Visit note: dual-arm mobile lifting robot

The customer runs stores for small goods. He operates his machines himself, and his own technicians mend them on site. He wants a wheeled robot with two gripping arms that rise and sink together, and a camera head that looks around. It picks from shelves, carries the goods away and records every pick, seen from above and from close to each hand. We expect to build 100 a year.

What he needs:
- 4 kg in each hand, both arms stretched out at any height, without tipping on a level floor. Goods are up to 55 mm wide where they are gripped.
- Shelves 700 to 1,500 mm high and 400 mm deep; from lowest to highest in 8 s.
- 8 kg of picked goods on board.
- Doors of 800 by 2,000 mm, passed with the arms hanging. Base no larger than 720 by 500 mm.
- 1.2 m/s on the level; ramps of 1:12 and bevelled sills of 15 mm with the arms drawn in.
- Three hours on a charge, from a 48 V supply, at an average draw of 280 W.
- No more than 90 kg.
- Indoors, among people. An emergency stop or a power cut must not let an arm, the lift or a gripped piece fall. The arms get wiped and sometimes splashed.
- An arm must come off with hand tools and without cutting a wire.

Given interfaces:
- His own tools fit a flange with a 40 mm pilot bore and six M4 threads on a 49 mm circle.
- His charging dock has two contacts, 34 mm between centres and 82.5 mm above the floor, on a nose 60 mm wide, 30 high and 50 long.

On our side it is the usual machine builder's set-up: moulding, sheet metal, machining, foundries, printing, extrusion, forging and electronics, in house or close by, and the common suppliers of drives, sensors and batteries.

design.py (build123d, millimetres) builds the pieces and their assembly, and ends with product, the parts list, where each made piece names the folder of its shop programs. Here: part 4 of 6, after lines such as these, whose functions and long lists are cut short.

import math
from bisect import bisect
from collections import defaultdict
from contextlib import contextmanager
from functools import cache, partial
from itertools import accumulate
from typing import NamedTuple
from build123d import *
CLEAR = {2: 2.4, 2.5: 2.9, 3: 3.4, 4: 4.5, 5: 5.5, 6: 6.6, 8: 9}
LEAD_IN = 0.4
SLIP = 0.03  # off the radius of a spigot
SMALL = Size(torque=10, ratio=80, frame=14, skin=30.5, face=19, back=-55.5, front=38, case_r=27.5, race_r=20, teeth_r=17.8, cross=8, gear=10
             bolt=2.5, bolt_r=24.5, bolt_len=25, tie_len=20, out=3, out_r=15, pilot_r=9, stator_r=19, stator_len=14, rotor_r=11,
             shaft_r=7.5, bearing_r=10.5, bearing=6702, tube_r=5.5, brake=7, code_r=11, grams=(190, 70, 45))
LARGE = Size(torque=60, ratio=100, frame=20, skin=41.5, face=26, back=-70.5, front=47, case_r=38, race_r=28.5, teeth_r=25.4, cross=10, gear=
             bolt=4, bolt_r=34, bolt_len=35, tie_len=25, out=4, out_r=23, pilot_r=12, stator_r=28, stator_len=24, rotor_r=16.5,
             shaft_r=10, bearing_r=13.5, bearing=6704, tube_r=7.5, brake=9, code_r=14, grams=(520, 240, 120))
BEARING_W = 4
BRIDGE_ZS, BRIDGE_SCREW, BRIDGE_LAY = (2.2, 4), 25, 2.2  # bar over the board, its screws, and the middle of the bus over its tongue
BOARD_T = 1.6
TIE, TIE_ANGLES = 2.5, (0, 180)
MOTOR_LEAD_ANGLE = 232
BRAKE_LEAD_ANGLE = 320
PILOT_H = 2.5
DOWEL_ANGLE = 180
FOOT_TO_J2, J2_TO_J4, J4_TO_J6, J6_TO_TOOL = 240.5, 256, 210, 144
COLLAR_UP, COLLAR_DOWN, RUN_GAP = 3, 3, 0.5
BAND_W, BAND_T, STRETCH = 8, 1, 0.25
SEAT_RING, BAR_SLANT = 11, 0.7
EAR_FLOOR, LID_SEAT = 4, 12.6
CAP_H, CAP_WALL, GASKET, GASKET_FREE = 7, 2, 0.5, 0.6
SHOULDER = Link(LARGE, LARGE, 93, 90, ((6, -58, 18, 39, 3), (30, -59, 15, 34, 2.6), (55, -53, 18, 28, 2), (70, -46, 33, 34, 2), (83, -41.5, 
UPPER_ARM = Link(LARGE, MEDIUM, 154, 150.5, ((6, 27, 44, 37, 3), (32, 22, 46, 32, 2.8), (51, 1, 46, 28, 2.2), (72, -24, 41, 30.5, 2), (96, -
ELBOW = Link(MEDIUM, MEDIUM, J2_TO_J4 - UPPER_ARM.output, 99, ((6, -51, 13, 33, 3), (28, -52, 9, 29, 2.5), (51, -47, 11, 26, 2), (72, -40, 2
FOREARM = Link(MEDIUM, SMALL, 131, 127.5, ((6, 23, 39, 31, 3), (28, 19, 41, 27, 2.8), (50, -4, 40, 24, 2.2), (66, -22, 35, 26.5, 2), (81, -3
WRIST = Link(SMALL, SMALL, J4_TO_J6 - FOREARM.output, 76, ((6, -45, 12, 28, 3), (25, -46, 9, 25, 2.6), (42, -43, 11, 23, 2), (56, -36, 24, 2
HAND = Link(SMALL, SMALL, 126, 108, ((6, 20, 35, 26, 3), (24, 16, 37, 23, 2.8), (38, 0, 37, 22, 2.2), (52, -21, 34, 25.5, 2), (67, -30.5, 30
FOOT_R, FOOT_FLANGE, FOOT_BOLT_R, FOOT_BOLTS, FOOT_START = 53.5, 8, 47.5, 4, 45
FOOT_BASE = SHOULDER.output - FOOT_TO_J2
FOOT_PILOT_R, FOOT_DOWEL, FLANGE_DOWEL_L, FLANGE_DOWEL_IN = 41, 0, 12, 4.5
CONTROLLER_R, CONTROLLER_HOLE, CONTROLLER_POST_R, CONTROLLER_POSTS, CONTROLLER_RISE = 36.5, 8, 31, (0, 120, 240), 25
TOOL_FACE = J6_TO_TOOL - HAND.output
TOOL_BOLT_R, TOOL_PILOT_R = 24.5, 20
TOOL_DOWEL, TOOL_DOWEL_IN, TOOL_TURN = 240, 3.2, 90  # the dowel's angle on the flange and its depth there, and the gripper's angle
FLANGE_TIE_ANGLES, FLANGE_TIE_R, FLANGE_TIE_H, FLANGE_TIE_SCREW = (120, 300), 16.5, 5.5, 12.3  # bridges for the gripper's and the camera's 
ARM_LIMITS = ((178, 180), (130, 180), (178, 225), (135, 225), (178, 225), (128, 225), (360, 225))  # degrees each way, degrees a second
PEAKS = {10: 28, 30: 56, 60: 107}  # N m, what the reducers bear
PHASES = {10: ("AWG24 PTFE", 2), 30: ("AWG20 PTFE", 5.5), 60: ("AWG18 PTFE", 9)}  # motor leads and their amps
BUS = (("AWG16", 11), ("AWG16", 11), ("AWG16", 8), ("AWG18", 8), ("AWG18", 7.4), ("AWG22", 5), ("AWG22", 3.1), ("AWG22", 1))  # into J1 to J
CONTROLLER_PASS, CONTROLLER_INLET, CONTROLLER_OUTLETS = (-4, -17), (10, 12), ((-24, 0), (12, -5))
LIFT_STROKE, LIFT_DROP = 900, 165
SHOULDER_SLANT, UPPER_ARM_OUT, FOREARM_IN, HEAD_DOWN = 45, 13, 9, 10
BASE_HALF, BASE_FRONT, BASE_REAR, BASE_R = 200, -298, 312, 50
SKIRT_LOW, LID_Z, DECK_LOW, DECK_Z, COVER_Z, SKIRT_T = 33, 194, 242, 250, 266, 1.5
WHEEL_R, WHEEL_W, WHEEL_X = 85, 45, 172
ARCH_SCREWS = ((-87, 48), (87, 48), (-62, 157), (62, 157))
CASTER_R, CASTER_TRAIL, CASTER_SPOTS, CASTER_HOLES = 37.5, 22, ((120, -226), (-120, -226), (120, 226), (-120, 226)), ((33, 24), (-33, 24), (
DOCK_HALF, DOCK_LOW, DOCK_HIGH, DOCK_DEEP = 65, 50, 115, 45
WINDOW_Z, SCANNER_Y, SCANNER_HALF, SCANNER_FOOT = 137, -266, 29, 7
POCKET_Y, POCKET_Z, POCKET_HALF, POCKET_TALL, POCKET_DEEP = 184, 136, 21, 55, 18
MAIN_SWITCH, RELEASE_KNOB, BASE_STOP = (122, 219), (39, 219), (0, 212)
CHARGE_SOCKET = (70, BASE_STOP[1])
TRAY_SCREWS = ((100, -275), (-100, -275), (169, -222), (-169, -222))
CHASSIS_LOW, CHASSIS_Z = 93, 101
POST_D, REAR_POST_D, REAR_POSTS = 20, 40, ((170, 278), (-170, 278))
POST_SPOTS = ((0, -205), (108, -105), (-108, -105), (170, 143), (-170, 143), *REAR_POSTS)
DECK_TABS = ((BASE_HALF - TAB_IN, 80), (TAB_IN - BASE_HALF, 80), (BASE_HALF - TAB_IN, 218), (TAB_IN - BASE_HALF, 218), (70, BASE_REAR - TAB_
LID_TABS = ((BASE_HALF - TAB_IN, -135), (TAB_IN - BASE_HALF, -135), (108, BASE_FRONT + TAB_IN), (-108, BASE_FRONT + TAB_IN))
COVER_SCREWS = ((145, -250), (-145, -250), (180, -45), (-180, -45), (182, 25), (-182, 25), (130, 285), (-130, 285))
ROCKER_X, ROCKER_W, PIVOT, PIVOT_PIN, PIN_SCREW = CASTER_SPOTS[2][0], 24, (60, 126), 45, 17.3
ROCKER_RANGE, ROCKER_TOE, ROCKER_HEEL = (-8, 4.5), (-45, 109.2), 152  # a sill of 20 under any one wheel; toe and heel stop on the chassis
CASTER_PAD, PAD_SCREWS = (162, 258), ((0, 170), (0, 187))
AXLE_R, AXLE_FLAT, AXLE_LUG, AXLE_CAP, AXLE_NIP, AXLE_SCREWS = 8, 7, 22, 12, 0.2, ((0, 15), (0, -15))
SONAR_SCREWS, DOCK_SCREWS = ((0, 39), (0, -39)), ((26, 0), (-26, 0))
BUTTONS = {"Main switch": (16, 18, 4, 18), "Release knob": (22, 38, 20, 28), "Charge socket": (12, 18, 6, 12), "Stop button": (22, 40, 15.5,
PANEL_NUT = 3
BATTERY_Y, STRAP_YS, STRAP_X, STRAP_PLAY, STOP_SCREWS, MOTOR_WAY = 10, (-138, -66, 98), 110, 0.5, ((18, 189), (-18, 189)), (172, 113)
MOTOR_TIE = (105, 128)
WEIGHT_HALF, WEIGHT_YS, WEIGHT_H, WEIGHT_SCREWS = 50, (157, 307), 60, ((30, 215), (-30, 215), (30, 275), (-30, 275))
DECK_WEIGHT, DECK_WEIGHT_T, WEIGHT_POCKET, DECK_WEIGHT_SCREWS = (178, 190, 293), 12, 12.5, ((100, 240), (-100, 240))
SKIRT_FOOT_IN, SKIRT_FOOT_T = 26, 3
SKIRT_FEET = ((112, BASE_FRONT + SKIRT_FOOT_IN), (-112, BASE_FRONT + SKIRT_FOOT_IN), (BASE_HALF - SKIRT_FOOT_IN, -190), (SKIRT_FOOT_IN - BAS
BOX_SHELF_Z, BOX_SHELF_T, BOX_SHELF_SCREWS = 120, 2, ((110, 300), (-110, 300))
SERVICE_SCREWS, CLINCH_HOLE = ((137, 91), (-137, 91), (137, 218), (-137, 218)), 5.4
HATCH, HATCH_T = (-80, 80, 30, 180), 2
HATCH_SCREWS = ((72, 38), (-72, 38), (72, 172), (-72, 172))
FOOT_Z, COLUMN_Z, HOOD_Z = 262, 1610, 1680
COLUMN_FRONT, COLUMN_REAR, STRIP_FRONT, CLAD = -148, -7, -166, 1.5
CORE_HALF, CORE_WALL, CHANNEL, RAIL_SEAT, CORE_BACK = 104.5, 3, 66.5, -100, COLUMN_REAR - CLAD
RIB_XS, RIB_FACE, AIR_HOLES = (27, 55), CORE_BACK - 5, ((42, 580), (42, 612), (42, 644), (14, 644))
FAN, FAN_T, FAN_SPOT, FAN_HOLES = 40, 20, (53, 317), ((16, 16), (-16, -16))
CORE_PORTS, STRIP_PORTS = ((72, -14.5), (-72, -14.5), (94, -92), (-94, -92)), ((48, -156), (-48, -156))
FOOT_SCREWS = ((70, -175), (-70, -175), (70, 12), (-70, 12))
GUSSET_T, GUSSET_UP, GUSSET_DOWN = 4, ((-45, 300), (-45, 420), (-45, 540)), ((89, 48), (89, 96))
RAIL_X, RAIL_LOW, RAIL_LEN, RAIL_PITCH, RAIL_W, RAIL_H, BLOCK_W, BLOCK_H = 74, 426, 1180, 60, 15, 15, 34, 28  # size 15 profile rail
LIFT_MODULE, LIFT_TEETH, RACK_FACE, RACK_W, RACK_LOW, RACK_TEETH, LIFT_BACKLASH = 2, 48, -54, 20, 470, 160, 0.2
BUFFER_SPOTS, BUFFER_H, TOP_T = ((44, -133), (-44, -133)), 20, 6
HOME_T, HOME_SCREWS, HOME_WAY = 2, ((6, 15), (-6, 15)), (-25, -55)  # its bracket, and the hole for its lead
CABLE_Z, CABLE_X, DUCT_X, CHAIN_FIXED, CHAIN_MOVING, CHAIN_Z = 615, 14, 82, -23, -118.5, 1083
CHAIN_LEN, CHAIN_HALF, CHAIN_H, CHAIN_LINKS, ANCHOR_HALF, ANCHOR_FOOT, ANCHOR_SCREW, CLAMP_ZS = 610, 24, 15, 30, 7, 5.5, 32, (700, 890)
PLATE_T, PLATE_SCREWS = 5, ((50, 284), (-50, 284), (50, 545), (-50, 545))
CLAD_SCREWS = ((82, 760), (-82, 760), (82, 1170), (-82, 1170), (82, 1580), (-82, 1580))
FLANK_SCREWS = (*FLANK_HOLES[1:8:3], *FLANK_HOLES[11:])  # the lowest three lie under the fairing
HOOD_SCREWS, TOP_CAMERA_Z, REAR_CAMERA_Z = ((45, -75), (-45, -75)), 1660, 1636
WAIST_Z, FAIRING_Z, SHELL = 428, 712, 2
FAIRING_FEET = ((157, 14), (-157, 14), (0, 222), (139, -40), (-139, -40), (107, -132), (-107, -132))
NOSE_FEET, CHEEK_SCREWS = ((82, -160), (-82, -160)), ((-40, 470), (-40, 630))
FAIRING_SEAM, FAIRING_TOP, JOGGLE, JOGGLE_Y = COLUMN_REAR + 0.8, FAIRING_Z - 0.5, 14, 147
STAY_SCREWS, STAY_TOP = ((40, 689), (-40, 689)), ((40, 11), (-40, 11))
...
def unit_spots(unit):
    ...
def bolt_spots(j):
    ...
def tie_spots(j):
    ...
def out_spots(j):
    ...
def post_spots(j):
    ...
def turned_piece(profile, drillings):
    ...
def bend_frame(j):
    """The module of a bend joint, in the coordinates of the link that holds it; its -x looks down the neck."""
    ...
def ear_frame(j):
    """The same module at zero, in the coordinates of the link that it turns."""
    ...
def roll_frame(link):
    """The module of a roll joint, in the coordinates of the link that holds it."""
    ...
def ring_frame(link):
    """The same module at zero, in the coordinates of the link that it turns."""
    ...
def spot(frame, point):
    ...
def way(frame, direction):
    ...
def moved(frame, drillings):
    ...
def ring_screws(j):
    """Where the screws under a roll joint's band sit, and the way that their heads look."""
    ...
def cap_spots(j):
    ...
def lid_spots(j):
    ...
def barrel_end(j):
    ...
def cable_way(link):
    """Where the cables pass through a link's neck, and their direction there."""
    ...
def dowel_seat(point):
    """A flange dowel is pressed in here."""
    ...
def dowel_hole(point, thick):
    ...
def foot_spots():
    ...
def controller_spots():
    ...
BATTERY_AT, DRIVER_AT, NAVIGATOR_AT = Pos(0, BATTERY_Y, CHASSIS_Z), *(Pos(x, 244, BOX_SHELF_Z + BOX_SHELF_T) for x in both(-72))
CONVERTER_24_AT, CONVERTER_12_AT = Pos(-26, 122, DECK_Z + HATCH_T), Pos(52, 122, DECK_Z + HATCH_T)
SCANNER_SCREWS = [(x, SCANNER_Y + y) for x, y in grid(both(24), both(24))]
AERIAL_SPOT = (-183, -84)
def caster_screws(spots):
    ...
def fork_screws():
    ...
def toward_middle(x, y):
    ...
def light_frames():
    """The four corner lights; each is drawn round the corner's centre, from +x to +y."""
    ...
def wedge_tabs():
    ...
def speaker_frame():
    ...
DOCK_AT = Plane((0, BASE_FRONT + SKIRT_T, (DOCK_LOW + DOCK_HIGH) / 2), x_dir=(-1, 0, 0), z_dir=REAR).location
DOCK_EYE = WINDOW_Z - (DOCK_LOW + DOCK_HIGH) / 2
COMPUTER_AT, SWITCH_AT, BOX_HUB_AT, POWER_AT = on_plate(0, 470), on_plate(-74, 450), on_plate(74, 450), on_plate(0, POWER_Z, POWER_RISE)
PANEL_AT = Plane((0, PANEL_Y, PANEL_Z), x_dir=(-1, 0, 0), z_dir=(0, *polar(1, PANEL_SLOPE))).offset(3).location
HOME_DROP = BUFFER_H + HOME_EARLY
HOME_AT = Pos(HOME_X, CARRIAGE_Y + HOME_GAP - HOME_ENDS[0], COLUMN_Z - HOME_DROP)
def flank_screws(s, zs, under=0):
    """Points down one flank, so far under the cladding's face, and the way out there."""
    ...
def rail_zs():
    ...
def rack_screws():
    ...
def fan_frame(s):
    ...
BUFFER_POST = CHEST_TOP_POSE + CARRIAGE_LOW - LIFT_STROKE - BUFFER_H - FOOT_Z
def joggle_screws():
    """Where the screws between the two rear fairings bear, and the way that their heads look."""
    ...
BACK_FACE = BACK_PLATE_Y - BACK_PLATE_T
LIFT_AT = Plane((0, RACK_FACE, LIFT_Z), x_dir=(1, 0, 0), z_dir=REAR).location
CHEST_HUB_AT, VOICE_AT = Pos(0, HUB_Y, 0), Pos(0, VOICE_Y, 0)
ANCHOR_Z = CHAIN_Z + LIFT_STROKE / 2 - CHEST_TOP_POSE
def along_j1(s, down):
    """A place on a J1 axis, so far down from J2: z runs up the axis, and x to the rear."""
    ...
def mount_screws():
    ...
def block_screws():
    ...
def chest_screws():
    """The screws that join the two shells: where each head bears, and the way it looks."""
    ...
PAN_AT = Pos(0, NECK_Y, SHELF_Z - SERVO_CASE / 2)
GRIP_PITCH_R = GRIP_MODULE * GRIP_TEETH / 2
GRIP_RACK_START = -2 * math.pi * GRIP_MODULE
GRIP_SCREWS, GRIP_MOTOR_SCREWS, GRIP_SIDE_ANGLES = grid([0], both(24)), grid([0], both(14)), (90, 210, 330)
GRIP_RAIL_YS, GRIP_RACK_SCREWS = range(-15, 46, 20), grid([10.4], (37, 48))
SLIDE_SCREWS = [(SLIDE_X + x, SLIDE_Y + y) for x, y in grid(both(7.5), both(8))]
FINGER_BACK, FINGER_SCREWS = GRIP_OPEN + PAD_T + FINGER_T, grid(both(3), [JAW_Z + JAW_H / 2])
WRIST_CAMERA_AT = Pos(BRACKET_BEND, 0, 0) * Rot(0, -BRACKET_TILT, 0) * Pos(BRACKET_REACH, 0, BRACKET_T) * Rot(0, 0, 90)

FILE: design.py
NANO_AT = facing(polar(TOOL_PILOT_R + 1 + NANO_L, BRACKET_SLOT, NANO_D / 2), polar(1, BRACKET_SLOT, 0))
GRIP_PORT = Plane((-3, -3, GRIP_PLATE - GRIP_MOTOR_L - GRIP_BRAKE_L), x_dir=(1, 0, 0), z_dir=DOWN)


def adapter_spots():
    return circle_of(TOOL_BOLT_R, 6)


def tool_dowel_hole(z, thick):
    return dowel_hole(polar(TOOL_BOLT_R, TOOL_DOWEL - TOOL_TURN, z), thick)


def make_camera_plug():
    """Its shoulder is z = 0. Plug and socket pass the wire tubes beside the bus, and the controller's hole once its grommet is out."""
    d, long = NANO_NOSE
    return single(eased([(0, -long), (d / 2, -long, 0.3), (d / 2, 0), (NANO_D / 2, 0), (NANO_D / 2, NANO_L, 0.5), (0, NANO_L)]))


def make_camera_socket():
    d, long = NANO_NOSE
    return single(eased([(0, -NANO_L), (NANO_D / 2, -NANO_L, 0.5), (NANO_D / 2, 0), (d / 2 + SLIP, 0), (d / 2 + SLIP, -long - 0.2), (0, -long - 0.2)]))


def make_plug_clip():
    """Its jaws lie along y."""
    with BuildPart() as clip:
        block(-7, 7, -7, 7, 0, 1.5, 2)
        block(-3.5, 3.5, -4, 4, 0, NANO_D + 2)
        holes([(0, NANO_D)], NANO_D - 0.06, -4, 4, "y")
        block(-1.9, 1.9, -4, 4, NANO_D, 2 * NANO_D, mode=CUT)
    return clip.part


def cable_slot():  # takes the camera's socket
    prism(Rot(0, 0, BRACKET_SLOT) * oblong(0, 40, -SLOT_W / 2, SLOT_W / 2), -PILOT_H, BRACKET_T, mode=CUT)


def make_camera_bracket():
    x, z = polar(BRACKET_REACH + 12, BRACKET_TILT)
    with BuildPart() as bracket:
        prism(strip([(BRACKET_BEND - 18, 0), (BRACKET_BEND, 0), (BRACKET_BEND + x, z)], BRACKET_T, 7), -28, 28, "y")
        prism(outline([(BRACKET_BEND - 18, 20), (BRACKET_BEND - 10, 28), (BRACKET_BEND - 18, 28)]), 0, BRACKET_T, mode=CUT)  # the camera's tail passes this corner
        rods([(0, 0)], 2 * SMALL.skin, 0, BRACKET_T)
        prism(outline([(15, -26), (BRACKET_BEND - 18, -26), (BRACKET_BEND - 18, 10), (15, 10)]), 0, BRACKET_T)
        holes([(0, 0)], 2 * TOOL_PILOT_R + 0.1, 0, BRACKET_T)
        cable_slot()
        drill(plain(level(adapter_spots(), 0), UP, CLEAR[4], BRACKET_T + 1) + tool_dowel_hole(0, BRACKET_T))
        drill(moved(WRIST_CAMERA_AT, plain(level(CAMERA_HOLES, 0), DOWN, CLEAR[3], BRACKET_T + 1)))
    return bracket.part


def gripper_adapter_profile():
    pilot = TOOL_PILOT_R - SLIP  # through the camera bracket into the tool flange
    return eased([(COIL_R, -PILOT_H, 1), (pilot, -PILOT_H, LEAD_IN), (pilot, BRACKET_T), (SMALL.skin, BRACKET_T), (SMALL.skin, ADAPTER_Z, 0.5),
                  (GRIP_BORE - SLIP, ADAPTER_Z), (GRIP_BORE - SLIP, ADAPTER_Z + 9, LEAD_IN), (13, ADAPTER_Z + 9), (13, COIL_TOP, 1), (COIL_R, COIL_TOP)])


def make_gripper_adapter():
    sides = [h for a in GRIP_SIDE_ANGLES for h in tapped([polar(GRIP_BORE, a, ADAPTER_Z + 5)], polar(-1, a, 0), 3, 8)]
    with BuildPart() as adapter:
        turned(gripper_adapter_profile())
        cable_slot()
        drill(sunk(level(adapter_spots(), ADAPTER_Z), DOWN, 4, 5) + sides + dowel_seat(polar(TOOL_BOLT_R, TOOL_DOWEL - TOOL_TURN, ADAPTER_Z)))
        drill(tapped([polar(NANO_SCREW_R, BRACKET_SLOT, ADAPTER_Z)], DOWN, 3, 5.5))  # holds the camera's socket
    return adapter.part


def gripper_body_profile():
    return eased([(GRIP_BORE, ADAPTER_Z, LEAD_IN), (GRIP_R, ADAPTER_Z, 0.5), (GRIP_R, GRIP_PLATE, 0.5), (GRIP_BORE, GRIP_PLATE, LEAD_IN)])


def make_gripper_body():
    sides = [h for a in GRIP_SIDE_ANGLES for h in sunk([polar(GRIP_R - 0.25, a, ADAPTER_Z + 5)], polar(-1, a, 0), 3, GRIP_R - GRIP_BORE + 1)]
    return turned_piece(gripper_body_profile(), tapped(level(GRIP_SCREWS, GRIP_PLATE), DOWN, 4, 9) + sides)


def d_shaft(grow):
    with BuildSketch(mode=Mode.PRIVATE) as section:
        Circle(3 + grow)
        add(oblong(-5, 5, 2.5 + grow, 5), mode=CUT)
    return section.face()


def make_gripper_motor():
    with BuildPart() as motor:
        rods([(0, 0)], 36, GRIP_PLATE - GRIP_MOTOR_L, GRIP_PLATE)
        rods([(0, 0)], 25, GRIP_PORT.origin.Z, GRIP_PLATE)  # its brake keeps the grip when the power drops
        rods([(0, 0)], 11.9, GRIP_PLATE, GRIP_PLATE + 3)
        holes([(0, 0)], 6.1, GRIP_PLATE - 10, GRIP_DECK)
        holes(GRIP_MOTOR_SCREWS, 3, GRIP_PLATE - 6, GRIP_PLATE)
        recess("Micro-Fit 2x2", GRIP_PORT)
    return motor.part


def make_gripper_shaft():
    with BuildPart() as shaft:
        rods([(0, 0)], 6, GRIP_PLATE - 9.95, JAW_Z - GRIP_RACK_W - 0.5)
        prism(d_shaft(0), JAW_Z - GRIP_RACK_W - 0.5, JAW_Z - 0.5)
    return shaft.part


def make_gripper_pinion():
    with BuildPart() as pinion:
        prism(spur_outline(GRIP_MODULE, GRIP_TEETH, GRIP_BACKLASH), 0, GRIP_RACK_W)
        prism(d_shaft(SLIP / 2), 0, GRIP_RACK_W, mode=CUT)
    return pinion.part


def make_gripper_plate():
    with BuildPart() as plate:
        block(-GRIP_HALF_X, GRIP_HALF_X, -GRIP_HALF_Y, GRIP_HALF_Y, GRIP_PLATE, GRIP_DECK, 2)
        for s in SIDES:  # stops for the open fingers
            block(s * 14, s * 28, s * (SLIDE_Y + SLIDE_L / 2), s * GRIP_HALF_Y, GRIP_DECK, GRIP_DECK + 5)
        drill(plain([(0, 0, GRIP_DECK)], DOWN, 12, 7.5, True) + sunk(level(GRIP_SCREWS, GRIP_DECK), DOWN, 4, 7) + sunk(level(GRIP_MOTOR_SCREWS, GRIP_DECK), DOWN, 3, 7))
        drill(tapped([(s * SLIDE_X, s * y, GRIP_DECK) for s in SIDES for y in GRIP_RAIL_YS], DOWN, 3, 7.5))
    return plate.part


def make_finger_rail():
    with BuildPart() as rail:
        block(SLIDE_X - 4.5, SLIDE_X + 4.5, GRIP_RAIL_YS[0] - 6, GRIP_RAIL_YS[-1] + 6, GRIP_DECK, GRIP_DECK + 6.5)
        holes(grid([SLIDE_X], GRIP_RAIL_YS), 3.5, GRIP_DECK, JAW_Z)
        holes(grid([SLIDE_X], GRIP_RAIL_YS), 6, GRIP_DECK + 3, JAW_Z)
    return rail.part


def make_finger_block():
    with BuildPart() as runner:
        block(SLIDE_X - SLIDE_W / 2, SLIDE_X + SLIDE_W / 2, SLIDE_Y - SLIDE_L / 2, SLIDE_Y + SLIDE_L / 2, GRIP_DECK + 2, JAW_Z)
        block(SLIDE_X - 4.5 - SLIP, SLIDE_X + 4.5 + SLIP, 0, 60, GRIP_DECK, GRIP_DECK + 6.5 + SLIP, mode=CUT)
        holes(SLIDE_SCREWS, 3, JAW_Z - 3, JAW_Z)
    return runner.part


def make_finger_rack():
    with BuildPart() as rack:
        prism(Pos(GRIP_PITCH_R, GRIP_RACK_START) * rack_outline(GRIP_MODULE, GRIP_RACK_TEETH, GRIP_RACK_W - GRIP_MODULE), JAW_Z - GRIP_RACK_W, JAW_Z)
        drill(tapped(level(GRIP_RACK_SCREWS, JAW_Z), DOWN, 2, 7.5))
    return rack.part


def make_jaw():
    top = JAW_Z + JAW_H
    with BuildPart() as jaw:
        prism(outline([(-6, FINGER_BACK), (8.2, FINGER_BACK, 2.1), (8.2, 20, 2), (GRIP_HALF_X + 1, 20, 2), (GRIP_HALF_X + 1, 53, 2), (-6, 53, 2)]), JAW_Z, top)
        drill(plain(level(SLIDE_SCREWS, top), DOWN, CLEAR[3], JAW_H + 1) + plain(level(GRIP_RACK_SCREWS, top), DOWN, CLEAR[2], JAW_H + 1))
        drill(tapped(level(FINGER_SCREWS, FINGER_BACK, "y"), REAR, 2.5, 7))
    return jaw.part


def make_finger():
    with BuildPart() as finger:
        prism(outline(mirrored([(6, JAW_Z + 0.5), (6, JAW_Z + JAW_H + 1, 2), (FINGER_HALF, JAW_Z + JAW_H + 6, 3), (FINGER_HALF, FINGER_TIP, 4)])), FINGER_BACK - FINGER_T, FINGER_BACK, "y")
        drill(sunk(level(FINGER_SCREWS, FINGER_BACK - FINGER_T, "y"), REAR, 2.5, FINGER_T + 1))
    return finger.part


def make_finger_pad():
    with BuildPart() as pad:
        prism(oblong(-FINGER_HALF, FINGER_HALF, FINGER_TIP - PAD_L, FINGER_TIP, 4), GRIP_OPEN, GRIP_OPEN + PAD_T, "y")
    return pad.part


# ---------------------------------------------------------------- bookkeeping of the assembly
places, bodies, pieces = defaultdict(list), defaultdict(list, base=[]), {}
joins, joints, couples, drives, stops, harnesses, tools = ([] for _ in range(7))
benches = [[]]
STANDARDS = {"Cap": "ISO4762 M", "Button": "ISO7380 M", "Sunk": "ISO10642 M", "Set": "ISO4026 M", "Tapping": "TAPPING "}


def new(name, at, body):
    places[name].append(at)
    bodies[body].append(copy := f"{name}-{len(places[name])}")
    return copy


def step(copies, come=None, travel=60, **more):
    benches[-1].append({"put": list(copies), **({"from": list(come), "travel": travel} if come else {}), **more})


def put(name, at, body, come=None, travel=60, **held):
    """One copy and its step; glue=, press= and the like name the copy that it is joined to."""
    step([copy := new(name, at, body)], come, travel)
    joins.extend([copy, other, how] for how, other in held.items())
    return copy


def put_all(name, frames, body, come, travel=60):
    step(copies := [new(name, at, body) for at in frames], come, travel)
    return copies


def fasten(kind, d, length, points, head, body, frame=Location(), travel=None, path=None, **more):
    """Screws whose heads bear at the points and look toward head. Machine screws go in with medium threadlocker."""
    name = f"{kind} screw {'M' * (kind != 'Tapping')}{d:g}x{length:g}"
    pieces[name] = {"bought": f"{STANDARDS[kind]}{d:g}x{length:g}"}
    copies = [new(name, frame * facing(p, head), body) for p in points]
    if path:
        step(copies, path=[way(frame, move) for move in path])
    else:
        step(copies, way(frame, head), travel or length + 25, **more)


@contextmanager
def bench(name, come=None, travel=120, **more):
    """What is put together inside is built aside, and then goes in as one."""
    benches.append([])
    yield
    steps = benches.pop()
    benches[-1].append({"group": name, "steps": steps})
    step(["@" + name], come, travel, **more)


def joint(name, kind, on, moves, at, axis, span=None, **more):
    joints.append({"name": name, "type": kind, "on": on, "moves": moves, "at": list(at), "axis": list(axis), **({"range": list(span)} if span else {}), **more})


def stop(name, span, *pairs):
    stops.extend({"joint": name, "at": at, "between": pair} for at, pair in zip(span, pairs))


def from_base_outward(loose, body="base"):
    return [found for j in loose if j["on"] == body for found in (j, *from_base_outward(loose, j["moves"]))]


def place_of(copy):
    name, number = copy.rsplit("-", 1)
    return places[name][int(number) - 1]


def socket(copy, by, point, out, row, frame=Location(), **more):
    return {"on": copy, "by": by, "at": spot(frame, point), "out": way(frame, out), "row": way(frame, row), **more}


def header(board, ref, **more):
    return {"board": board, "ref": ref, **more}


def taped(copy, at, along, by="tape", **more):
    return {"by": by, "on": copy, "at": list(at), "along": list(along), **more}


def tied(copy, at, along, **more):
    return {"tie": copy, "at": list(at), "along": list(along), **more}


def harness(name, ends, holds, runs, **contents):
    """Each run names its ends and holds, with points between them; the free lengths are filled in, in order."""
    lengths = iter(CUT_LENGTHS.get(name, ()))
    measured = lambda run: [item for p in run[:-1] for item in ((p, next(lengths, 0)) if isinstance(p, str) else (list(p),))] + run[-1:]
    runs = [{**run, "via": measured(run["via"])} if isinstance(run, dict) else measured(run) for run in runs]
    harnesses.append({"name": name, "ends": ends, "holds": holds, "runs": runs, **contents})


def numbered(points):
    """The holds among a run's points, and the run with their names in their places."""
    return {f"h{k}": p for k, p in enumerate(points) if isinstance(p, dict)}, [f"h{k}" if isinstance(p, dict) else p for k, p in enumerate(points)]


def lead(name, first, second, points=(), cover=None, **contents):
    """A harness of one run, from end a to end b by points and holds."""
    holds, via = numbered(points)
    run = ["a", *via, "b"]
    harness(name, {"a": first, "b": second}, holds, [{"via": run, "cover": cover} if cover else run], **contents)


def straight(*wires):
    """Wires (net, size and colour, amps) from each pin of end a to the same pin of end b."""
    return [[net, f"a.{k}", f"b.{k}", kind, amps] for k, (net, kind, amps) in enumerate(wires, 1)]


# ---------------------------------------------------------------- assembly: joint module
class Module(NamedTuple):
    board: str
    stator: str
    rotor: str
    output: str
    bridge: str


def fit_module(name, j, at, fixed, moving, angle=0, onward=True):
    """Builds a module on the bench and screws it into the link of the body fixed. Its output stands at angle; onward: the bus goes on through it."""
    n, rotor_body, out = j.torque, name + " rotor", at * Rot(0, 0, angle)
    ahead, behind = way(at, UP), way(at, DOWN)
    with bench(name + " module", ahead):
        housing = put(f"Motor housing {n}", at, fixed)
        stator = put(f"Stator {n}", at, fixed, ahead, glue=housing)
        put(f"Bearing spring {n}", at * Pos(0, 0, j.z_wall - BEARING_W), fixed, ahead)
        with bench(rotor_body, ahead):
            shaft = put(f"Motor shaft {n}", at, rotor_body)
            rotor = put(f"Rotor {n}", at, rotor_body, ahead, glue=shaft)
            races = []
            for z, come in ((j.z_float - BEARING_W, behind), (j.z_seat, ahead)):
                inner, outer = new(f"Motor bearing inner {n}", at * Pos(0, 0, z), rotor_body), new(f"Motor bearing outer {n}", at * Pos(0, 0, z), fixed)
                step([inner, outer], come)
                joins.append([inner, shaft, "press"])
                races.append(outer)
        put(f"Bearing plate {n}", at, fixed, ahead, glue=races[1])  # retaining compound: the front bearing alone locates the shaft
        # disc and wave generator are each pressed on with the shaft's other end on an anvil, so that no force passes through the bearings
        disc = new(f"Brake disc {n}", at, rotor_body)
        step([brake := new(f"Brake {n}", at, fixed), disc], behind)
        joins.append([disc, shaft, "press"])
        cam = put(f"Wave generator {n}", at, rotor_body, ahead, press=shaft)
        put(f"Shaft seal {n}", at * Pos(0, 0, j.z_nose), rotor_body, ahead, press=cam)
        put(f"Grease seal {n}", at * Pos(0, 0, j.z_plate + 0.4), fixed, ahead)
        with bench(name + " reducer", ahead):  # the dowel is pressed in while the flexspline's cup is still open for an anvil
            output, cup = new(f"Output bearing inner {n}", out, moving), new(f"Flexspline {n}", out, moving)
            step([output, new(f"Output bearing outer {n}", at, fixed), cup, new(f"Circular spline {n}", at, fixed)])
            put("Dowel", out * Pos(*polar(j.out_r, DOWEL_ANGLE, -4.5)), moving, ahead, press=output)
        fasten("Button", TIE, j.tie_len, level(tie_spots(j), j.z_tie), UP, fixed, at)
        put(f"Motor encoder ring {n}", at, rotor_body, behind, glue=shaft)
        tube = put(f"Wire tube {n}", out, moving, ahead, 100, glue=cup)
        put(f"Output encoder ring {n}", out, moving, behind, glue=tube)
        put_all("Board spacer", [at * Pos(*p, j.z_board) for p in post_spots(j)], fixed, behind)
        board = put(f"Driver board {n}", at * Pos(0, 0, j.z_board) * Rot(180, 0, 0), fixed, behind)
        bridge = onward and put(f"Wire bridge {n}", place_of(board) * Pos(0, 0, BOARD_T), fixed, behind)
        if onward:
            fasten("Button", 2.5, BRIDGE_SCREW, level(post_spots(j)[::2], j.z_board - BOARD_T + j.post_len - BRIDGE_SCREW), DOWN, fixed, at)
        fasten("Button", 2.5, j.post_len, level(post_spots(j)[1:2] if onward else post_spots(j), j.z_board - BOARD_T), DOWN, fixed, at)
    fasten("Cap", j.bolt, j.bolt_len, level(bolt_spots(j), j.z_bolt), UP, fixed, at)
    joint(rotor_body, "hinge", fixed, rotor_body, at.position, ahead)
    couples.append({"follows": rotor_body, "drive": name, "ratio": -j.ratio, "between": [cam, cup], "unit": True})

    gauge, amps = PHASES[n]
    for part, copy, a, z, ref, wires in (("motor", stator, MOTOR_LEAD_ANGLE, j.z_stator, "J3", [(p, f"{gauge} {c}", amps) for p, c in zip("UVW", ("yellow", "green", "blue"))]),
                                         ("brake", brake, BRAKE_LEAD_ANGLE, j.z_back - 1, "J4", [("+24V_BRAKE", "AWG28 PTFE red", 0.2), ("BRAKE", "AWG28 PTFE white", 0.2)])):
        lead(f"{name} {part}", socket(copy, "lead", polar(j.lead_r, a, z), DOWN, polar(1, a + 90, 0), at, pitch=1.5), header(board, ref, by="solder", out=ahead),
             wires=straight(*wires), after=board)
    return Module(board, stator, rotor, output, bridge)


def screw_to_output(j, out, body):
    fasten("Cap", j.out, EAR_FLOOR + 2 * j.out, level(out_spots(j), EAR_FLOOR), UP, body, out)


# ---------------------------------------------------------------- assembly: arm
MICRO_FIT_PLUS = {"amps": 13, "mm2": 1.35, "keyed": "label"}  # its contacts take AWG16
CAN_PAIR = {"kind": "2x0.05 twisted pair robot cable, PTFE, 120 ohm", "d": 1, "cores": [["CANH", "3", "3", "yellow", 0.05], ["CANL", "4", "4", "green", 0.05]]}


def bus_lines(gauge, amps, plus="+24V"):
    """Two loose supply wires and the CAN pair."""
    return {"wires": straight((plus, gauge + " PTFE flex red", amps), ("GND", gauge + " PTFE flex black", amps)), "cables": ready(CAN_PAIR)}


def bus_outlet(board):
    """Each module comes with the next one's wires soldered on and led through its wire tube."""
    return header(board, "J2", by="solder", out=way(place_of(board), UP))


def bus_inlet(board, threaded=True):
    return header(board, "J1", out=way(place_of(board), (-1, 0, 0)), fitted_in_place=threaded, **MICRO_FIT_PLUS)


def service_loop(j):
    """A turn of slack behind a roll joint's board, so that its module is plugged in outside the link's mouth."""
    r, top = j.lead_r, j.z_board - BOARD_T
    return [(-5, -r, top - 19), (r - 6, 0, top - 17), (-2, r, top - 16), (-r - 4, r - 4, top - 11)]


def fit_arm(side, holder, controller, grommet, pose):
    """Builds an arm on its foot. Returns the gripper's place, the last module, and the ways for the gripper's and the wrist camera's cables."""
    links = (SHOULDER, UPPER_ARM, ELBOW, FOREARM, WRIST, HAND)
    titles = ("Shoulder", "Upper arm", "Elbow", "Forearm", "Wrist", "Hand", "Tool")
    at, fixed, j = place_of(holder), "chest", LARGE
    mouth, modules, bus, camera = -COLLAR_DOWN - RUN_GAP, [], [], []
    board = place_of(grommet)
    camera += [spot(board, (0, 0, 40)), {"by": grommet, "at": spot(board, (0, 0, BOARD_T / 2)), "along": way(board, DOWN)}]
    for k, (title, angle, (limit, speed)) in enumerate(zip(titles, pose, ARM_LIMITS)):
        name, moving, n, bend = f"{side} J{k + 1}", f"{side} {title.lower()}", j.torque, k % 2
        out, ahead, behind = at * Rot(0, 0, angle), way(at, UP), way(at, DOWN)
        if not bend:
            put(f"Joint band {n}", at * Pos(0, 0, mouth - BAND_W), fixed, ahead, press=holder)
        module = fit_module(name, j, at, fixed, moving, angle)
        used = angle * (k < 6)  # J7 counts its turn each way from where it is wired
        joint(name, "hinge", fixed, moving, at.position, ahead, (-limit - used, limit - used))
        drives.append({"joint": name, "by": [module.stator, module.rotor], "rated": n, "peak": PEAKS[n], "speed": speed, "brake": True})
        top = j.z_board - BOARD_T
        inlet = [spot(at, p) for p in ([(-j.skin + 4, j.lead_r - 6, top - 2)] if bend else service_loop(j))]
        lead(f"{name} bus", bus_outlet(modules[-1].board) if k else header(controller, "J2", **MICRO_FIT_PLUS), bus_inlet(module.board, k > 0),
             bus + inlet, **bus_lines(*BUS[k], "+24V" if k in (1, 2) else "+24V_ARM>+24V"), after=modules[-1].bridge if k else holder)
        modules.append(module)
        camera += [spot(at, p) for p in ([(-j.skin + 2, -2, top - 1), (-14, -2, top - 11)] if bend else [(-4, -2, top - 14)])] + [spot(at, (-1, -2.2, j.z_board + 6)), spot(at, (0, -2, -12))]
        bus = [tied(module.bridge, spot(at, (j.bow, 0, top - j.bow)), way(at, (-1, 0, 0))), *(spot(at, p) for p in ((0.5, 1.5, top - 1), (-0.5, 2, j.z_board + 7), (0, 2, -12)))]
        if k == 6:
            flange = put("Tool flange", out, moving, ahead)
            screw_to_output(j, out, moving)
            for floor in (out * Pos(0, 0, EAR_FLOOR) * Rot(0, 0, a) for a in FLANGE_TIE_ANGLES):
                put("Flange bridge", floor, moving, ahead)
                fasten("Sunk", 2.5, 5, [(FLANGE_TIE_SCREW, 0, 2)], UP, moving, floor)
            put(f"Joint band {n}", out * Pos(0, 0, mouth + RUN_GAP + 4.1), moving, ahead, press=flange)
            return out * Pos(0, 0, TOOL_FACE) * Rot(0, 0, TOOL_TURN), module, bus, camera
        link = links[k]
        if bend:
            place = out * ear_frame(j).inverse()
            holder = put(f"{title} link", place, moving, ahead)
            screw_to_output(j, out, moving)
            closings.append((j, at, out, fixed, moving))
            high = (j.face + EAR_FLOOR + j.front - CAP_WALL) / 2
            path = [(3, high - 5), (14, high + 1), (j.skin, high)]
            at, j, mouth = place * roll_frame(link), link.roll, link.end - link.output
        else:
            place = out * ring_frame(link).inverse()
            put(f"Roll flange {n}", out, moving, ahead)
            screw_to_output(j, out, moving)
            with bench(f"{side} {title.lower()} link", ahead):
                holder = put(f"{title} link", place, moving)
            for p, radial in ring_screws(j):
                fasten("Sunk", 3, 10, [p], radial, moving, out)
            put(f"Joint band {n}", out * Pos(0, 0, COLLAR_UP + 0.1), moving, behind, 8, press=holder)
            path = [(link.output - 14, -3)]
            at = place * bend_frame(j)
        middle, along = cable_way(link)
        lane, clear = -3 if bend else 3, Vector(UP).cross(along)
        on_bar = lambda z: tied(holder, spot(place, middle + clear + (along * BAR_SLANT + UP) * z), way(place, along), after=holder)
        bus += [*(spot(place, (x, y, lane)) for x, y in path), on_bar(5 if bend else 4)]
        camera += [*(spot(place, (x, y, -lane)) for x, y in path), on_bar(0 if bend else -4)]
        fixed = moving


closings = []


def close_joints():
    """Caps and lids go on the bend joints once their wires are in."""
    for j, at, out, fixed, moving in closings:
        rim = at * Pos(0, 0, barrel_end(j)) * Rot(180, 0, 0)
        put(f"Cap gasket {j.torque}", rim, fixed, way(rim, UP), 15)
        put(f"Joint cap {j.torque}", rim * Pos(0, 0, GASKET), fixed, way(rim, UP), 15)
        fasten("Button", 2.5, 8, level(cap_spots(j), GASKET + 2.5), UP, fixed, rim)
        put(f"Ear lid {j.torque}", out, moving, way(out, UP))
        fasten("Cap", 2.5, 12, level(lid_spots(j), LID_SEAT), UP, moving, out)


# ---------------------------------------------------------------- assembly: base
HERE = Location()
NAMES = {1: "left", -1: "right"}
CHEST = Pos(0, 0, CHEST_TOP_POSE - LIFT_DROP)
wheels, hands = [], {}


def fit_unit(name, unit, at, body, kind, plate, length):
    """A bought box, screwed on through the plate that it stands on."""
    put(name, at, body, way(at, UP))
    fasten(kind, unit.screw, length, level(unit_spots(unit), -plate), DOWN, body, at)


def fit_button(name, at, wall):
    put(name, at, "base", way(at, UP))
    put(f"Panel nut M{BUTTONS[name][0]}", at * Pos(0, 0, -wall), "base", way(at, DOWN), 40)


def fit_camera(at, body, come=UP):
    camera = put("Depth camera", at, body, way(at, come))
    fasten("Button", 3, BRACKET_T + 3, level(CAMERA_HOLES, -BRACKET_T), DOWN, body, at)  # the D435 takes 3 mm of screw at most
    return camera


def fit_casters():
    for k, ((x, y), body) in enumerate(zip(CASTER_SPOTS, ("base", "base", "left rocker", "right rocker")), 1):
        fork, pair, axle = f"caster {k} swivel", f"caster {k} wheels", (x, y + CASTER_TRAIL, CASTER_R)
        step([new("Caster plate", Pos(x, y), body), new("Caster fork", Pos(x, y), fork), tyres := new("Caster wheels", facing(axle, ACROSS), pair)], DOWN)
        fasten("Button", 6, 10, level(caster_screws([(x, y)]), CHASSIS_LOW - 3), DOWN, body)
        joint(fork, "hinge", body, fork, (x, y, CHASSIS_LOW - 15), UP)
        joint(pair, "hinge", fork, pair, axle, ACROSS)
        wheels.append([pair, tyres])


def fit_drive_wheel(s):
    rocker, wheel, at, out = f"{NAMES[s]} rocker", f"{NAMES[s]} wheel", Pos(s * ROCKER_X, 0), (s, 0, 0)
    hub, pivot = Plane((s * WHEEL_X, 0, WHEEL_R), x_dir=DOWN, z_dir=out).location, at * facing((0, *PIVOT), out)
    with bench(rocker, UP):
        arm = put("Rocker", at, rocker)
        put("Pivot bush", pivot * Pos(0, 0, -ROCKER_W / 2), rocker, out, press=arm)  # its bore is sized after pressing, to run on the m6 pin
        put("Caster pad", at, rocker, DOWN)
        fasten("Sunk", 6, 20, level(PAD_SCREWS, CHASSIS_LOW), DOWN, rocker, at)
        put("Pivot fork", at * Pos(0, PIVOT[0], CHASSIS_Z), "base", DOWN)
        put("Pivot pin", pivot * Pos(0, 0, -PIVOT_PIN / 2), "base", out)
        fasten("Set", 4, 6, [(PIN_SCREW, PIVOT[0], PIVOT[1] + 11)], UP, "base", at)
    fasten("Cap", 5, 16, level(fork_screws(), CHASSIS_LOW), DOWN, "base", at * Pos(0, PIVOT[0]))
    step(motor := [new("Wheel stator", hub, rocker), new("Drive wheel", hub, wheel)], DOWN, 100)
    put("Axle cap", at, rocker, DOWN, clamp=motor[0])
    fasten("Cap", 6, 25, level(AXLE_SCREWS, WHEEL_R - AXLE_FLAT - AXLE_CAP), DOWN, rocker, at)
    joint(rocker, "hinge", "base", rocker, pivot.position, ACROSS, ROCKER_RANGE, holds_by="load")
    joint(wheel, "hinge", rocker, wheel, hub.position, ACROSS)
    stop(rocker, ROCKER_RANGE, [arm, "Chassis-1"], [arm, "Chassis-1"])
    drives.append({"joint": wheel, "by": motor, "rated": 8, "peak": 22, "speed": round(math.degrees(1500 / WHEEL_R)), "brake": True})  # the peak is for sills
    wheels.append([wheel, motor[1]])


def fit_battery_stop(turn):
    at = BATTERY_AT * Rot(0, 0, turn)
    with bench(f"battery stop {turn}", UP):
        angle = put("Battery stop", at, "base")
        put("Battery pad", at, "base", way(at, FRONT), glue=angle)
    fasten("Button", 5, 10, level(STOP_SCREWS, 3), UP, "base", at)


def fit_clinch_nuts(points, out, sheet):
    for p in points:
        put("Clinch nut", facing(p, out), "base", out, 20, press=sheet)


def fit_grommets(name, points, out, **held):
    for p in points:
        put(name, facing(p, out), "base", out, 15, **held)

def fit_skirt():
    with bench("skirt", UP, 230):
        skirt = put("Skirt", HERE, "base")
        for p in SKIRT_FEET:  # spot-welded before the powder coat
            x, y = toward_middle(*p)
            put("Skirt bracket", Plane((*p, CHASSIS_Z), x_dir=(y, -x, 0), z_dir=UP).location, "base", (x, y, 0), weld=skirt)
        fit_clinch_nuts(level(SERVICE_SCREWS, BASE_REAR - SKIRT_T, "y"), FRONT, skirt)
        fit_grommets("Lead bush", [(0, BASE_FRONT + SKIRT_T, SKIRT_LOW + 6)], REAR, glue=skirt)
        for s in SIDES:
            side = Rot(0, 0, 90 - 90 * s) * Pos(BASE_HALF, 0)
            put("Wheel cover", side, "base", (s, 0, 0))
            fasten("Tapping", 2.9, 9.5, level(ARCH_SCREWS, -SKIRT_T, "x"), (-1, 0, 0), "base", side)
            at = Plane((s * (BASE_HALF - SKIRT_T), POCKET_Y, POCKET_Z), x_dir=(0, -s, 0), z_dir=(-s, 0, 0)).location
            with bench(f"{NAMES[s]} pocket", (-s, 0, 0)):
                put("Side pocket", at, "base", glue=skirt)
                put("Ultrasonic sensor", at, "base", (-s, 0, 0))
                fasten("Button", 3, 6, level(SONAR_SCREWS, POCKET_DEEP), DOWN, "base", at)
        with bench("dock", REAR):
            put("Dock recess", DOCK_AT, "base", glue=skirt)
            put("Dock contacts", DOCK_AT, "base", FRONT)
            fasten("Button", 3, 8, level(DOCK_SCREWS, DOCK_DEEP + SHELL), UP, "base", DOCK_AT)
            fit_camera(DOCK_AT * Pos(0, DOCK_EYE, CAMERA_W + 1) * Rot(0, 180, 0), "base")
        put("Base window", HERE, "base", FRONT, glue=skirt)
        put("Contact edge", HERE, "base", FRONT, 80, glue=skirt)
        for at in light_frames():
            put("Corner light", at, "base", way(at, polar(1, 45, 0)), glue=skirt)
            fit_grommets("Lead bush", [spot(at, (BASE_R - SKIRT_T, -6, 0))], way(at, (-1, 0, 0)), glue=skirt)
        for name, place in (("Main switch", MAIN_SWITCH), ("Release knob", RELEASE_KNOB)):
            fit_button(name, facing((BASE_HALF, *place), ACROSS), SKIRT_T)
        with bench("service panel", REAR):
            put("Service panel", HERE, "base")
            for name, place in (("Stop button", BASE_STOP), ("Charge socket", CHARGE_SOCKET)):
                fit_button(name, facing(*level([place], BASE_REAR + SKIRT_T, "y"), REAR), SKIRT_T)
        fasten("Button", 4, 6, level(SERVICE_SCREWS, BASE_REAR + SKIRT_T, "y"), REAR, "base")
    fasten("Button", 6, 10, level(SKIRT_FEET, CHASSIS_Z + SKIRT_FOOT_T), UP, "base")


def fit_base():
    put("Chassis", HERE, "base")
    for name, spots in (("Deck post", POST_SPOTS[:-2]), ("Rear post", REAR_POSTS)):
        put_all(name, [Pos(*p, CHASSIS_Z) for p in spots], "base", UP)
    fasten("Cap", 8, 20, level(POST_SPOTS, CHASSIS_LOW), DOWN, "base")
    put("Counterweight", HERE, "base", DOWN)
    fasten("Sunk", 8, 20, level(WEIGHT_SCREWS, CHASSIS_Z), UP, "base")
    put_all("Battery strap", [Pos(0, y, CHASSIS_Z) for y in STRAP_YS], "base", UP, 160)
    fasten("Button", 6, 10, level(grid(both(STRAP_X), STRAP_YS), CHASSIS_Z + SKIRT_T), UP, "base")
    for s in SIDES:
        fit_drive_wheel(s)
        put("Tie mount", Pos(s * MOTOR_TIE[0], MOTOR_TIE[1], CHASSIS_LOW) * Rot(180, 0, 90), "base", DOWN, glue="Chassis-1")
    fit_grommets("Chassis grommet", level(mirrored([MOTOR_WAY]), CHASSIS_Z), UP, snap="Chassis-1")
    fit_battery_stop(180)
    put("Battery", BATTERY_AT, "base", REAR, 480)
    fit_battery_stop(0)
    with bench("box shelf", REAR):
        put("Box shelf", HERE, "base")
        fit_unit("Wheel driver", WHEEL_DRIVER, DRIVER_AT, "base", "Button", BOX_SHELF_T, 8)
        fit_unit("Navigator", NAVIGATOR, NAVIGATOR_AT, "base", "Button", BOX_SHELF_T, 8)
    fasten("Button", 4, 8, level(BOX_SHELF_SCREWS, CHASSIS_Z + BOX_SHELF_T), UP, "base")
    fit_casters()
    fit_skirt()
    with bench("base lid", UP):
        lid = put("Base lid", HERE, "base")
        fit_clinch_nuts(level(SCANNER_SCREWS, LID_Z - SKIRT_T), DOWN, lid)
        wall = put("Scanner wall", HERE, "base", UP)
        fasten("Tapping", 3.5, 6.5, level([p for p, _ in wedge_tabs()], LID_Z + SKIRT_T), UP, "base")
        put("Speaker", speaker_frame(), "base", UP, glue=wall)
        put("Laser scanner", HERE, "base", UP)
        fasten("Button", 4, 12, level(SCANNER_SCREWS, LID_Z + SCANNER_FOOT), UP, "base")
        put("Aerial", Pos(*AERIAL_SPOT, LID_Z), "base", UP, glue=lid)
    fasten("Tapping", 3.5, 6.5, level(LID_TABS, LID_Z), UP, "base")
    put("Deck", HERE, "base", UP)
    fasten("Sunk", 8, 20, level(POST_SPOTS, DECK_Z), UP, "base")
    fasten("Tapping", 3.5, 16, level(DECK_TABS, DECK_Z), UP, "base")
    put("Deck weight", HERE, "base", UP)
    fasten("Sunk", 6, 20, level(DECK_WEIGHT_SCREWS, DECK_Z + DECK_WEIGHT_T), UP, "base")
    step([new("Front deck cover", HERE, "base"), new("Rear deck cover", HERE, "base")], UP)
    fasten("Sunk", 4, 22, level(COVER_SCREWS, COVER_Z), UP, "base")


# ---------------------------------------------------------------- assembly: column and lift
def fit_carriage():
    pitch_r, front, at = LIFT_MODULE * LIFT_TEETH / 2, CARRIAGE_Y - CARRIAGE_T, CHEST * LIFT_AT
    angle = math.degrees((at.position.Z - RACK_LOW) / pitch_r) % (360 / LIFT_TEETH)
    put_all("Lift block", [CHEST * Pos(x, RAIL_SEAT, z) for x, z in grid(both(RAIL_X), BLOCK_ZS)], "chest", UP, 420)
    with bench("carriage", FRONT, 150):
        put("Carriage", CHEST, "chest")
        put_all("Carriage ear", [CHEST * Pos(x, 0) for x in both(EAR_X)], "chest", FRONT)
        fasten("Cap", 5, 20, level(grid(both(EAR_X), EAR_REAR_ZS), CARRIAGE_Y, "y"), REAR, "chest", CHEST)
        put("Lift housing", at, "chest", REAR)
        fasten("Cap", 6, 16, level(foot_spots(), CARRIAGE_Y - RACK_FACE + FOOT_FLANGE), UP, "chest", at)
        module = fit_module("lift pinion", LARGE, at, "chest", "lift pinion", angle, onward=False)
        pinion = put("Lift pinion", at * Rot(0, 0, angle), "lift pinion", REAR)
        screw_to_output(LARGE, at * Rot(0, 0, angle), "lift pinion")
        fit_anchor(CHEST * Pos(0, CARRIAGE_Y, ANCHOR_Z) * Rot(0, 0, 180), "chest", 12)
    fasten("Button", 4, 14, level(block_screws(), front, "y"), FRONT, "chest", CHEST)
    span = (LIFT_DROP - LIFT_STROKE, LIFT_DROP)
    joint("lift", "slide", "base", "chest", spot(CHEST, (RAIL_X, RAIL_SEAT - RAIL_H / 2, sum(BLOCK_ZS) / 2)), UP, span,
          after={"left J2": 45, "right J2": -45})  # hanging arms are spread before it goes right down
    joint("lift pinion", "hinge", "chest", "lift pinion", at.position, REAR)
    stop("lift", span, ["Carriage-1", "Buffer-1"], ["Carriage-1", "Buffer-3"])
    couples.append({"follows": "lift pinion", "drive": "lift", "ratio": math.degrees(1 / pitch_r), "between": [pinion, "Lift rack-1"]})
    drives.append({"joint": "lift", "by": [module.stator, module.rotor], "rated": round(1000 * LARGE.torque / pitch_r), "peak": round(1000 * PEAKS[LARGE.torque] / pitch_r),
                   "speed": 150, "brake": True})


def fit_anchor(at, body, length):
    put("Chain anchor", at, body, way(at, FRONT), 160)
    fasten("Button", 4, length, level(grid(both(ANCHOR_SCREW), [0]), -ANCHOR_FOOT, "y"), FRONT, body, at)


def fit_column():
    top = COLUMN_Z + TOP_T
    with bench("column", UP):
        core = put("Column core", HERE, "base")
        put_all("Lift rail", [Pos(x, RAIL_SEAT) for x in both(RAIL_X)], "base", FRONT)
        fasten("Cap", 4, 16, level(grid(both(RAIL_X), rail_zs()), RAIL_SEAT - 10, "y"), FRONT, "base")
        put("Lift rack", HERE, "base", FRONT, 130)
        fasten("Cap", 5, 20, level(rack_screws(), RACK_FACE + 7, "y"), FRONT, "base")
        fit_anchor(Pos(0, RIB_FACE, CHAIN_Z), "base", 10)
        fit_carriage()
        for z in CLAMP_ZS:
            fit_anchor(Pos(0, RIB_FACE, z), "base", 10)
        step([chain := new("Energy chain", HERE, "base")], in_place="threaded")  # it hinges at every link and its far end rides with the carriage
        joins.append([chain, "Chain anchor-1", "snap"])
        with bench("column foot", DOWN, 240):
            foot = put("Column foot", HERE, "base")
            for p in STRIP_PORTS:
                put("Strip dowel", Pos(*p, DECK_Z), "base", UP, press=foot)
            put_all("Buffer post", [Pos(*p, FOOT_Z) for p in BUFFER_SPOTS], "base", UP)
            fasten("Sunk", 6, 30, level(BUFFER_SPOTS, DECK_Z), DOWN, "base")
            put_all("Buffer", [Pos(*p, FOOT_Z + BUFFER_POST) for p in BUFFER_SPOTS], "base", UP)
        fasten("Sunk", 6, 30, level(CORE_PORTS, DECK_Z), DOWN, "base")
        step([new("Front strip", HERE, "base")], path=[[0, 0, 10], [0, -60, 0]])
        with bench("column top", UP):
            put("Column top", HERE, "base")
            put_all("Buffer", [facing((*p, COLUMN_Z), DOWN) for p in BUFFER_SPOTS], "base", DOWN)
            put("Home bracket", HOME_AT, "base", DOWN)
            fasten("Button", 3, 8, level(HOME_SCREWS, HOME_DROP - HOME_T), DOWN, "base", HOME_AT)
            put("Home switch", HOME_AT * facing((0, 0, 0), REAR), "base", REAR)
            for y, come in ((0, FRONT), (HOME_T + PANEL_NUT, REAR)):
                put("Panel nut M8", HOME_AT * facing((0, y, 0), REAR), "base", come)
            fit_grommets("Duct bush", level([HOME_WAY], top), UP, glue="Column top-1")
        fasten("Cap", 6, 20, level(CORE_PORTS, top), UP, "base")
        fasten("Cap", 4, 16, level(STRIP_PORTS, top), UP, "base")
        for s in SIDES:
            put("Side cladding", Pos(0, 0, (FOOT_Z + COLUMN_Z) / 2) * Rot(0, 90 - 90 * s, 0), "base", (s, 0, 0))
            points, out = flank_screws(s, FLANK_SCREWS)
            fasten("Button", 3, 5, points, tuple(out), "base")
        put("Rear cladding", HERE, "base", UP, 1000)
        fasten("Button", 3, 5, level(CLAD_SCREWS, COLUMN_REAR, "y"), REAR, "base")
    fasten("Cap", 6, 20, level(FOOT_SCREWS, FOOT_Z), UP, "base")
    for s in SIDES:
        put(f"{NAMES[s].title()} gusset", HERE, "base", UP)
        fasten("Button", 6, 12, [(s * x, y, DECK_Z + GUSSET_T) for x, y in GUSSET_DOWN], UP, "base")
        fasten("Button", 5, 10, level(GUSSET_UP, s * (CORE_HALF + GUSSET_T), "x"), (s, 0, 0), "base")
        put("Fan", fan_frame(s), "base", (s, 0, 0))
        fasten("Button", 3, FAN_T + 5, level(FAN_HOLES, FAN_T), UP, "base", fan_frame(s))
    with bench("control box", REAR, 200):
        put("Equipment plate", HERE, "base")
        for name, unit, at in (("Computer", COMPUTER, COMPUTER_AT), ("Network switch", SWITCH, SWITCH_AT), ("Box hub", BOX_HUB, BOX_HUB_AT)):
            fit_unit(name, unit, at, "base", "Sunk", PLATE_T, 12)
        put_all("Short pillar", [POWER_AT * Pos(*p, -POWER_RISE) for p in POWER_HOLES], "base", REAR)
        put("Power board", POWER_AT, "base", REAR, 120)
        fasten("Button", 3, 6, level(POWER_HOLES, BOARD_T), UP, "base", POWER_AT)
    fasten("Button", 4, 10, level(PLATE_SCREWS, CORE_BACK + PLATE_T, "y"), REAR, "base")
    with bench("hatch", path=[[0, 0, 22], [0, 260, 0]]):
        hatch = put("Hatch", HERE, "base")
        put("Hatch grommet", HERE, "base", UP, snap=hatch)
        fit_unit("Arm converter", CONVERTER_24, CONVERTER_24_AT, "base", "Button", HATCH_T, 10)
        fit_unit("Computer converter", CONVERTER_12, CONVERTER_12_AT, "base", "Button", HATCH_T, 10)
    fasten("Button", 4, 8, level(HATCH_SCREWS, DECK_Z + HATCH_T), UP, "base", path=[(0, 0, 70), (0, 250, 0)])
    fit_grommets("Column grommet", level(grid(both(CABLE_X), [CABLE_Z]), CORE_BACK, "y"), REAR, snap=core)  # these are split, and go in round the cables
    fit_grommets("Duct bush", level(grid(both(DUCT_X + 3), [CABLE_Z]), CORE_BACK, "y"), REAR, glue=core)
    fit_grommets("Top grommet", level(grid(both(DUCT_X + 2), [-50]), top), UP, snap="Column top-1")
    with bench("hood", UP):
        hood = put("Column hood", HERE, "base")
        for y, z, out in ((STRIP_FRONT + SHELL, TOP_CAMERA_Z, FRONT), (COLUMN_REAR - SHELL, REAR_CAMERA_Z, REAR)):
            put("Column camera", Plane((0, y, z), x_dir=ACROSS, z_dir=out).location, "base", tuple(-Vector(out)), 20, glue=hood)
    fasten("Cap", 4, 10, level(HOOD_SCREWS, top + 4), UP, "base")


def fit_fairing():
    with bench("stay", REAR):
        fit_clinch_nuts(level(STAY_TOP, FAIRING_TOP - SHELL - 3), DOWN, put("Fairing stay", HERE, "base"))
    fasten("Button", 4, 10, level(STAY_SCREWS, COLUMN_REAR + 3, "y"), REAR, "base")
    lower = put("Lower rear fairing", HERE, "base", REAR, 260)
    with bench("upper fairing", path=[[0, 0, 20], [0, 250, 0]]):
        shell = put("Upper rear fairing", HERE, "base")
        fit_button("Stop button", Pos(0, STOP_Y, FAIRING_TOP), SHELL)
        fit_button("Start button", PANEL_AT * Pos(*START_SPOT), SHELL)
        put("User panel", PANEL_AT * Pos(*PANEL_SPOT), "base", way(PANEL_AT, UP), snap=shell)
    fasten("Button", 4, 8, level(STAY_TOP, FAIRING_TOP), UP, "base")
    for s, (point, out) in zip(SIDES, joggle_screws()):
        put("Push rivet", facing(point, out), "base", out, 20, snap=lower)
        put(f"{NAMES[s].title()} lower cheek", HERE, "base", (s, 0, 0))
        put(f"{NAMES[s].title()} cheek", HERE, "base", (s, 0, 0))
        fasten("Button", 4, 12, level(CHEEK_SCREWS, s * (CORE_HALF + 7), "x"), (s, 0, 0), "base")
    fasten("Tapping", 3.5, 13, level(FAIRING_FEET, COVER_Z + SHELL), UP, "base")
    step([new("Nose", HERE, "base")], path=[[0, 0, 8], [0, -160, 0]])
    fasten("Cap", 4, 10, level(NOSE_FEET, COVER_Z), UP, "base", travel=200)
    put("Tray wall", HERE, "base", FRONT, 160)
    put("Tray floor", HERE, "base", UP, 120)
    fasten("Tapping", 3.5, 13, level(TRAY_SCREWS, COVER_Z + 2 * SKIRT_T), UP, "base", travel=130)


# ---------------------------------------------------------------- assembly: chest, head and grippers
def fit_chest_frame():
    with bench("chest frame", FRONT):
        put("Back plate", CHEST, "chest")
        mount = put("Arm mount", CHEST, "chest", FRONT)
        fasten("Sunk", 6, 20, level(mount_screws(), BACK_PLATE_Y, "y"), REAR, "chest", CHEST)
        put("Neck shelf", CHEST, "chest", FRONT)
        fasten("Button", 4, 12, level(SHELF_SCREWS, BACK_FACE - SHELF_T, "y"), FRONT, "chest", CHEST)
        step([new("Servo case", CHEST * PAN_AT, "chest"), new("Servo horns", CHEST * PAN_AT, "neck")], FRONT)
        fasten("Cap", 2, 10, level(SERVO_HOLES, SERVO_CASE / 2 + SHELF_T), UP, "chest", CHEST * PAN_AT)
        put("Chest back", CHEST, "chest", REAR, 100)
        fasten("Tapping", 3.5, 16, level(SHELL_SCREWS, BACK_FACE, "y"), FRONT, "chest", CHEST)
        for s in SIDES:
            fasten("Cap", 4, 10, level(CHEST_SIDE_SCREWS, s * (BACK_PLATE_HALF + 3), "x"), (s, 0, 0), "chest", CHEST, 90)
    fasten("Cap", 5, 20, level(grid(both(EAR_X), EAR_FRONT_ZS), BACK_FACE, "y"), FRONT, "chest", CHEST)
    for s in SIDES:
        foot = CHEST * along_j1(s, FOOT_TO_J2)
        put_all("Long pillar", [foot * Pos(*p) for p in controller_spots()], "chest", way(foot, UP), 160)
        board = put("Arm controller", foot * Pos(0, 0, CONTROLLER_RISE + BOARD_T) * Rot(180, 0, 0), "chest", way(foot, UP), 160)
        put("Board grommet", place_of(board) * Pos(*CONTROLLER_PASS), "chest", way(foot, UP), 160, snap=board)
        fasten("Button", 3, 6, level(controller_spots(), CONTROLLER_RISE + BOARD_T), UP, "chest", foot)
        put("Flange dowel", foot * Pos(*polar(FOOT_BOLT_R, FOOT_DOWEL, -FLANGE_DOWEL_IN)), "chest", way(foot, UP), press=mount)
        step([tube := new("Arm foot", foot * Pos(0, 0, -FOOT_BASE), "chest")], path=[way(foot, (0, 0, 42)), [0, -140, 0]])
        for x, y in foot_spots():
            fasten("Cap", 6, 20, [(x, y, FOOT_FLANGE)], UP, "chest", foot, path=[(0, 0, 25), (0, y / 2, 0), (-150, 0, 0)])
        put("Shoulder ring", CHEST * along_j1(s, COLLAR_AT + COLLAR_T), "chest", way(foot, UP), glue=tube)


def close_chest():
    with bench("chest floor", DOWN):
        floor = put("Chest floor", CHEST, "chest")
        clips = [put("Plug clip", CHEST * Pos(*p), "chest", UP, glue=floor) for p in mirrored([NANO_CLIP])]
        fit_unit("Chest hub", CHEST_HUB, CHEST * CHEST_HUB_AT, "chest", "Sunk", FLOOR_T, 12)
        fit_unit("Voice module", VOICE, CHEST * VOICE_AT, "chest", "Sunk", FLOOR_T, 12)
    fasten("Sunk", 4, 12, level(PLATE_FEET, -FLOOR_T), DOWN, "chest", CHEST)
    for clip in clips:
        at = place_of(clip) * facing((0, -NANO_L / 2, NANO_D), FRONT)
        put("Camera socket", at, "chest", FRONT, 16, clamp=clip)
        put("Camera plug", at, "chest", FRONT, 16)
    put("Chest front", CHEST, "chest", FRONT, 120)
    fasten("Tapping", 3.5, 13, level(FLOOR_SCREWS, -FLOOR_T), DOWN, "chest", CHEST)
    for point, out in chest_screws():
        fasten("Tapping", 2.9, 9.5, [point], out, "chest", CHEST)


NECK = CHEST * Pos(0, NECK_Y)
HEAD = NECK * Pos(0, 0, TILT_Z) * Rot(HEAD_DOWN, 0, 0)
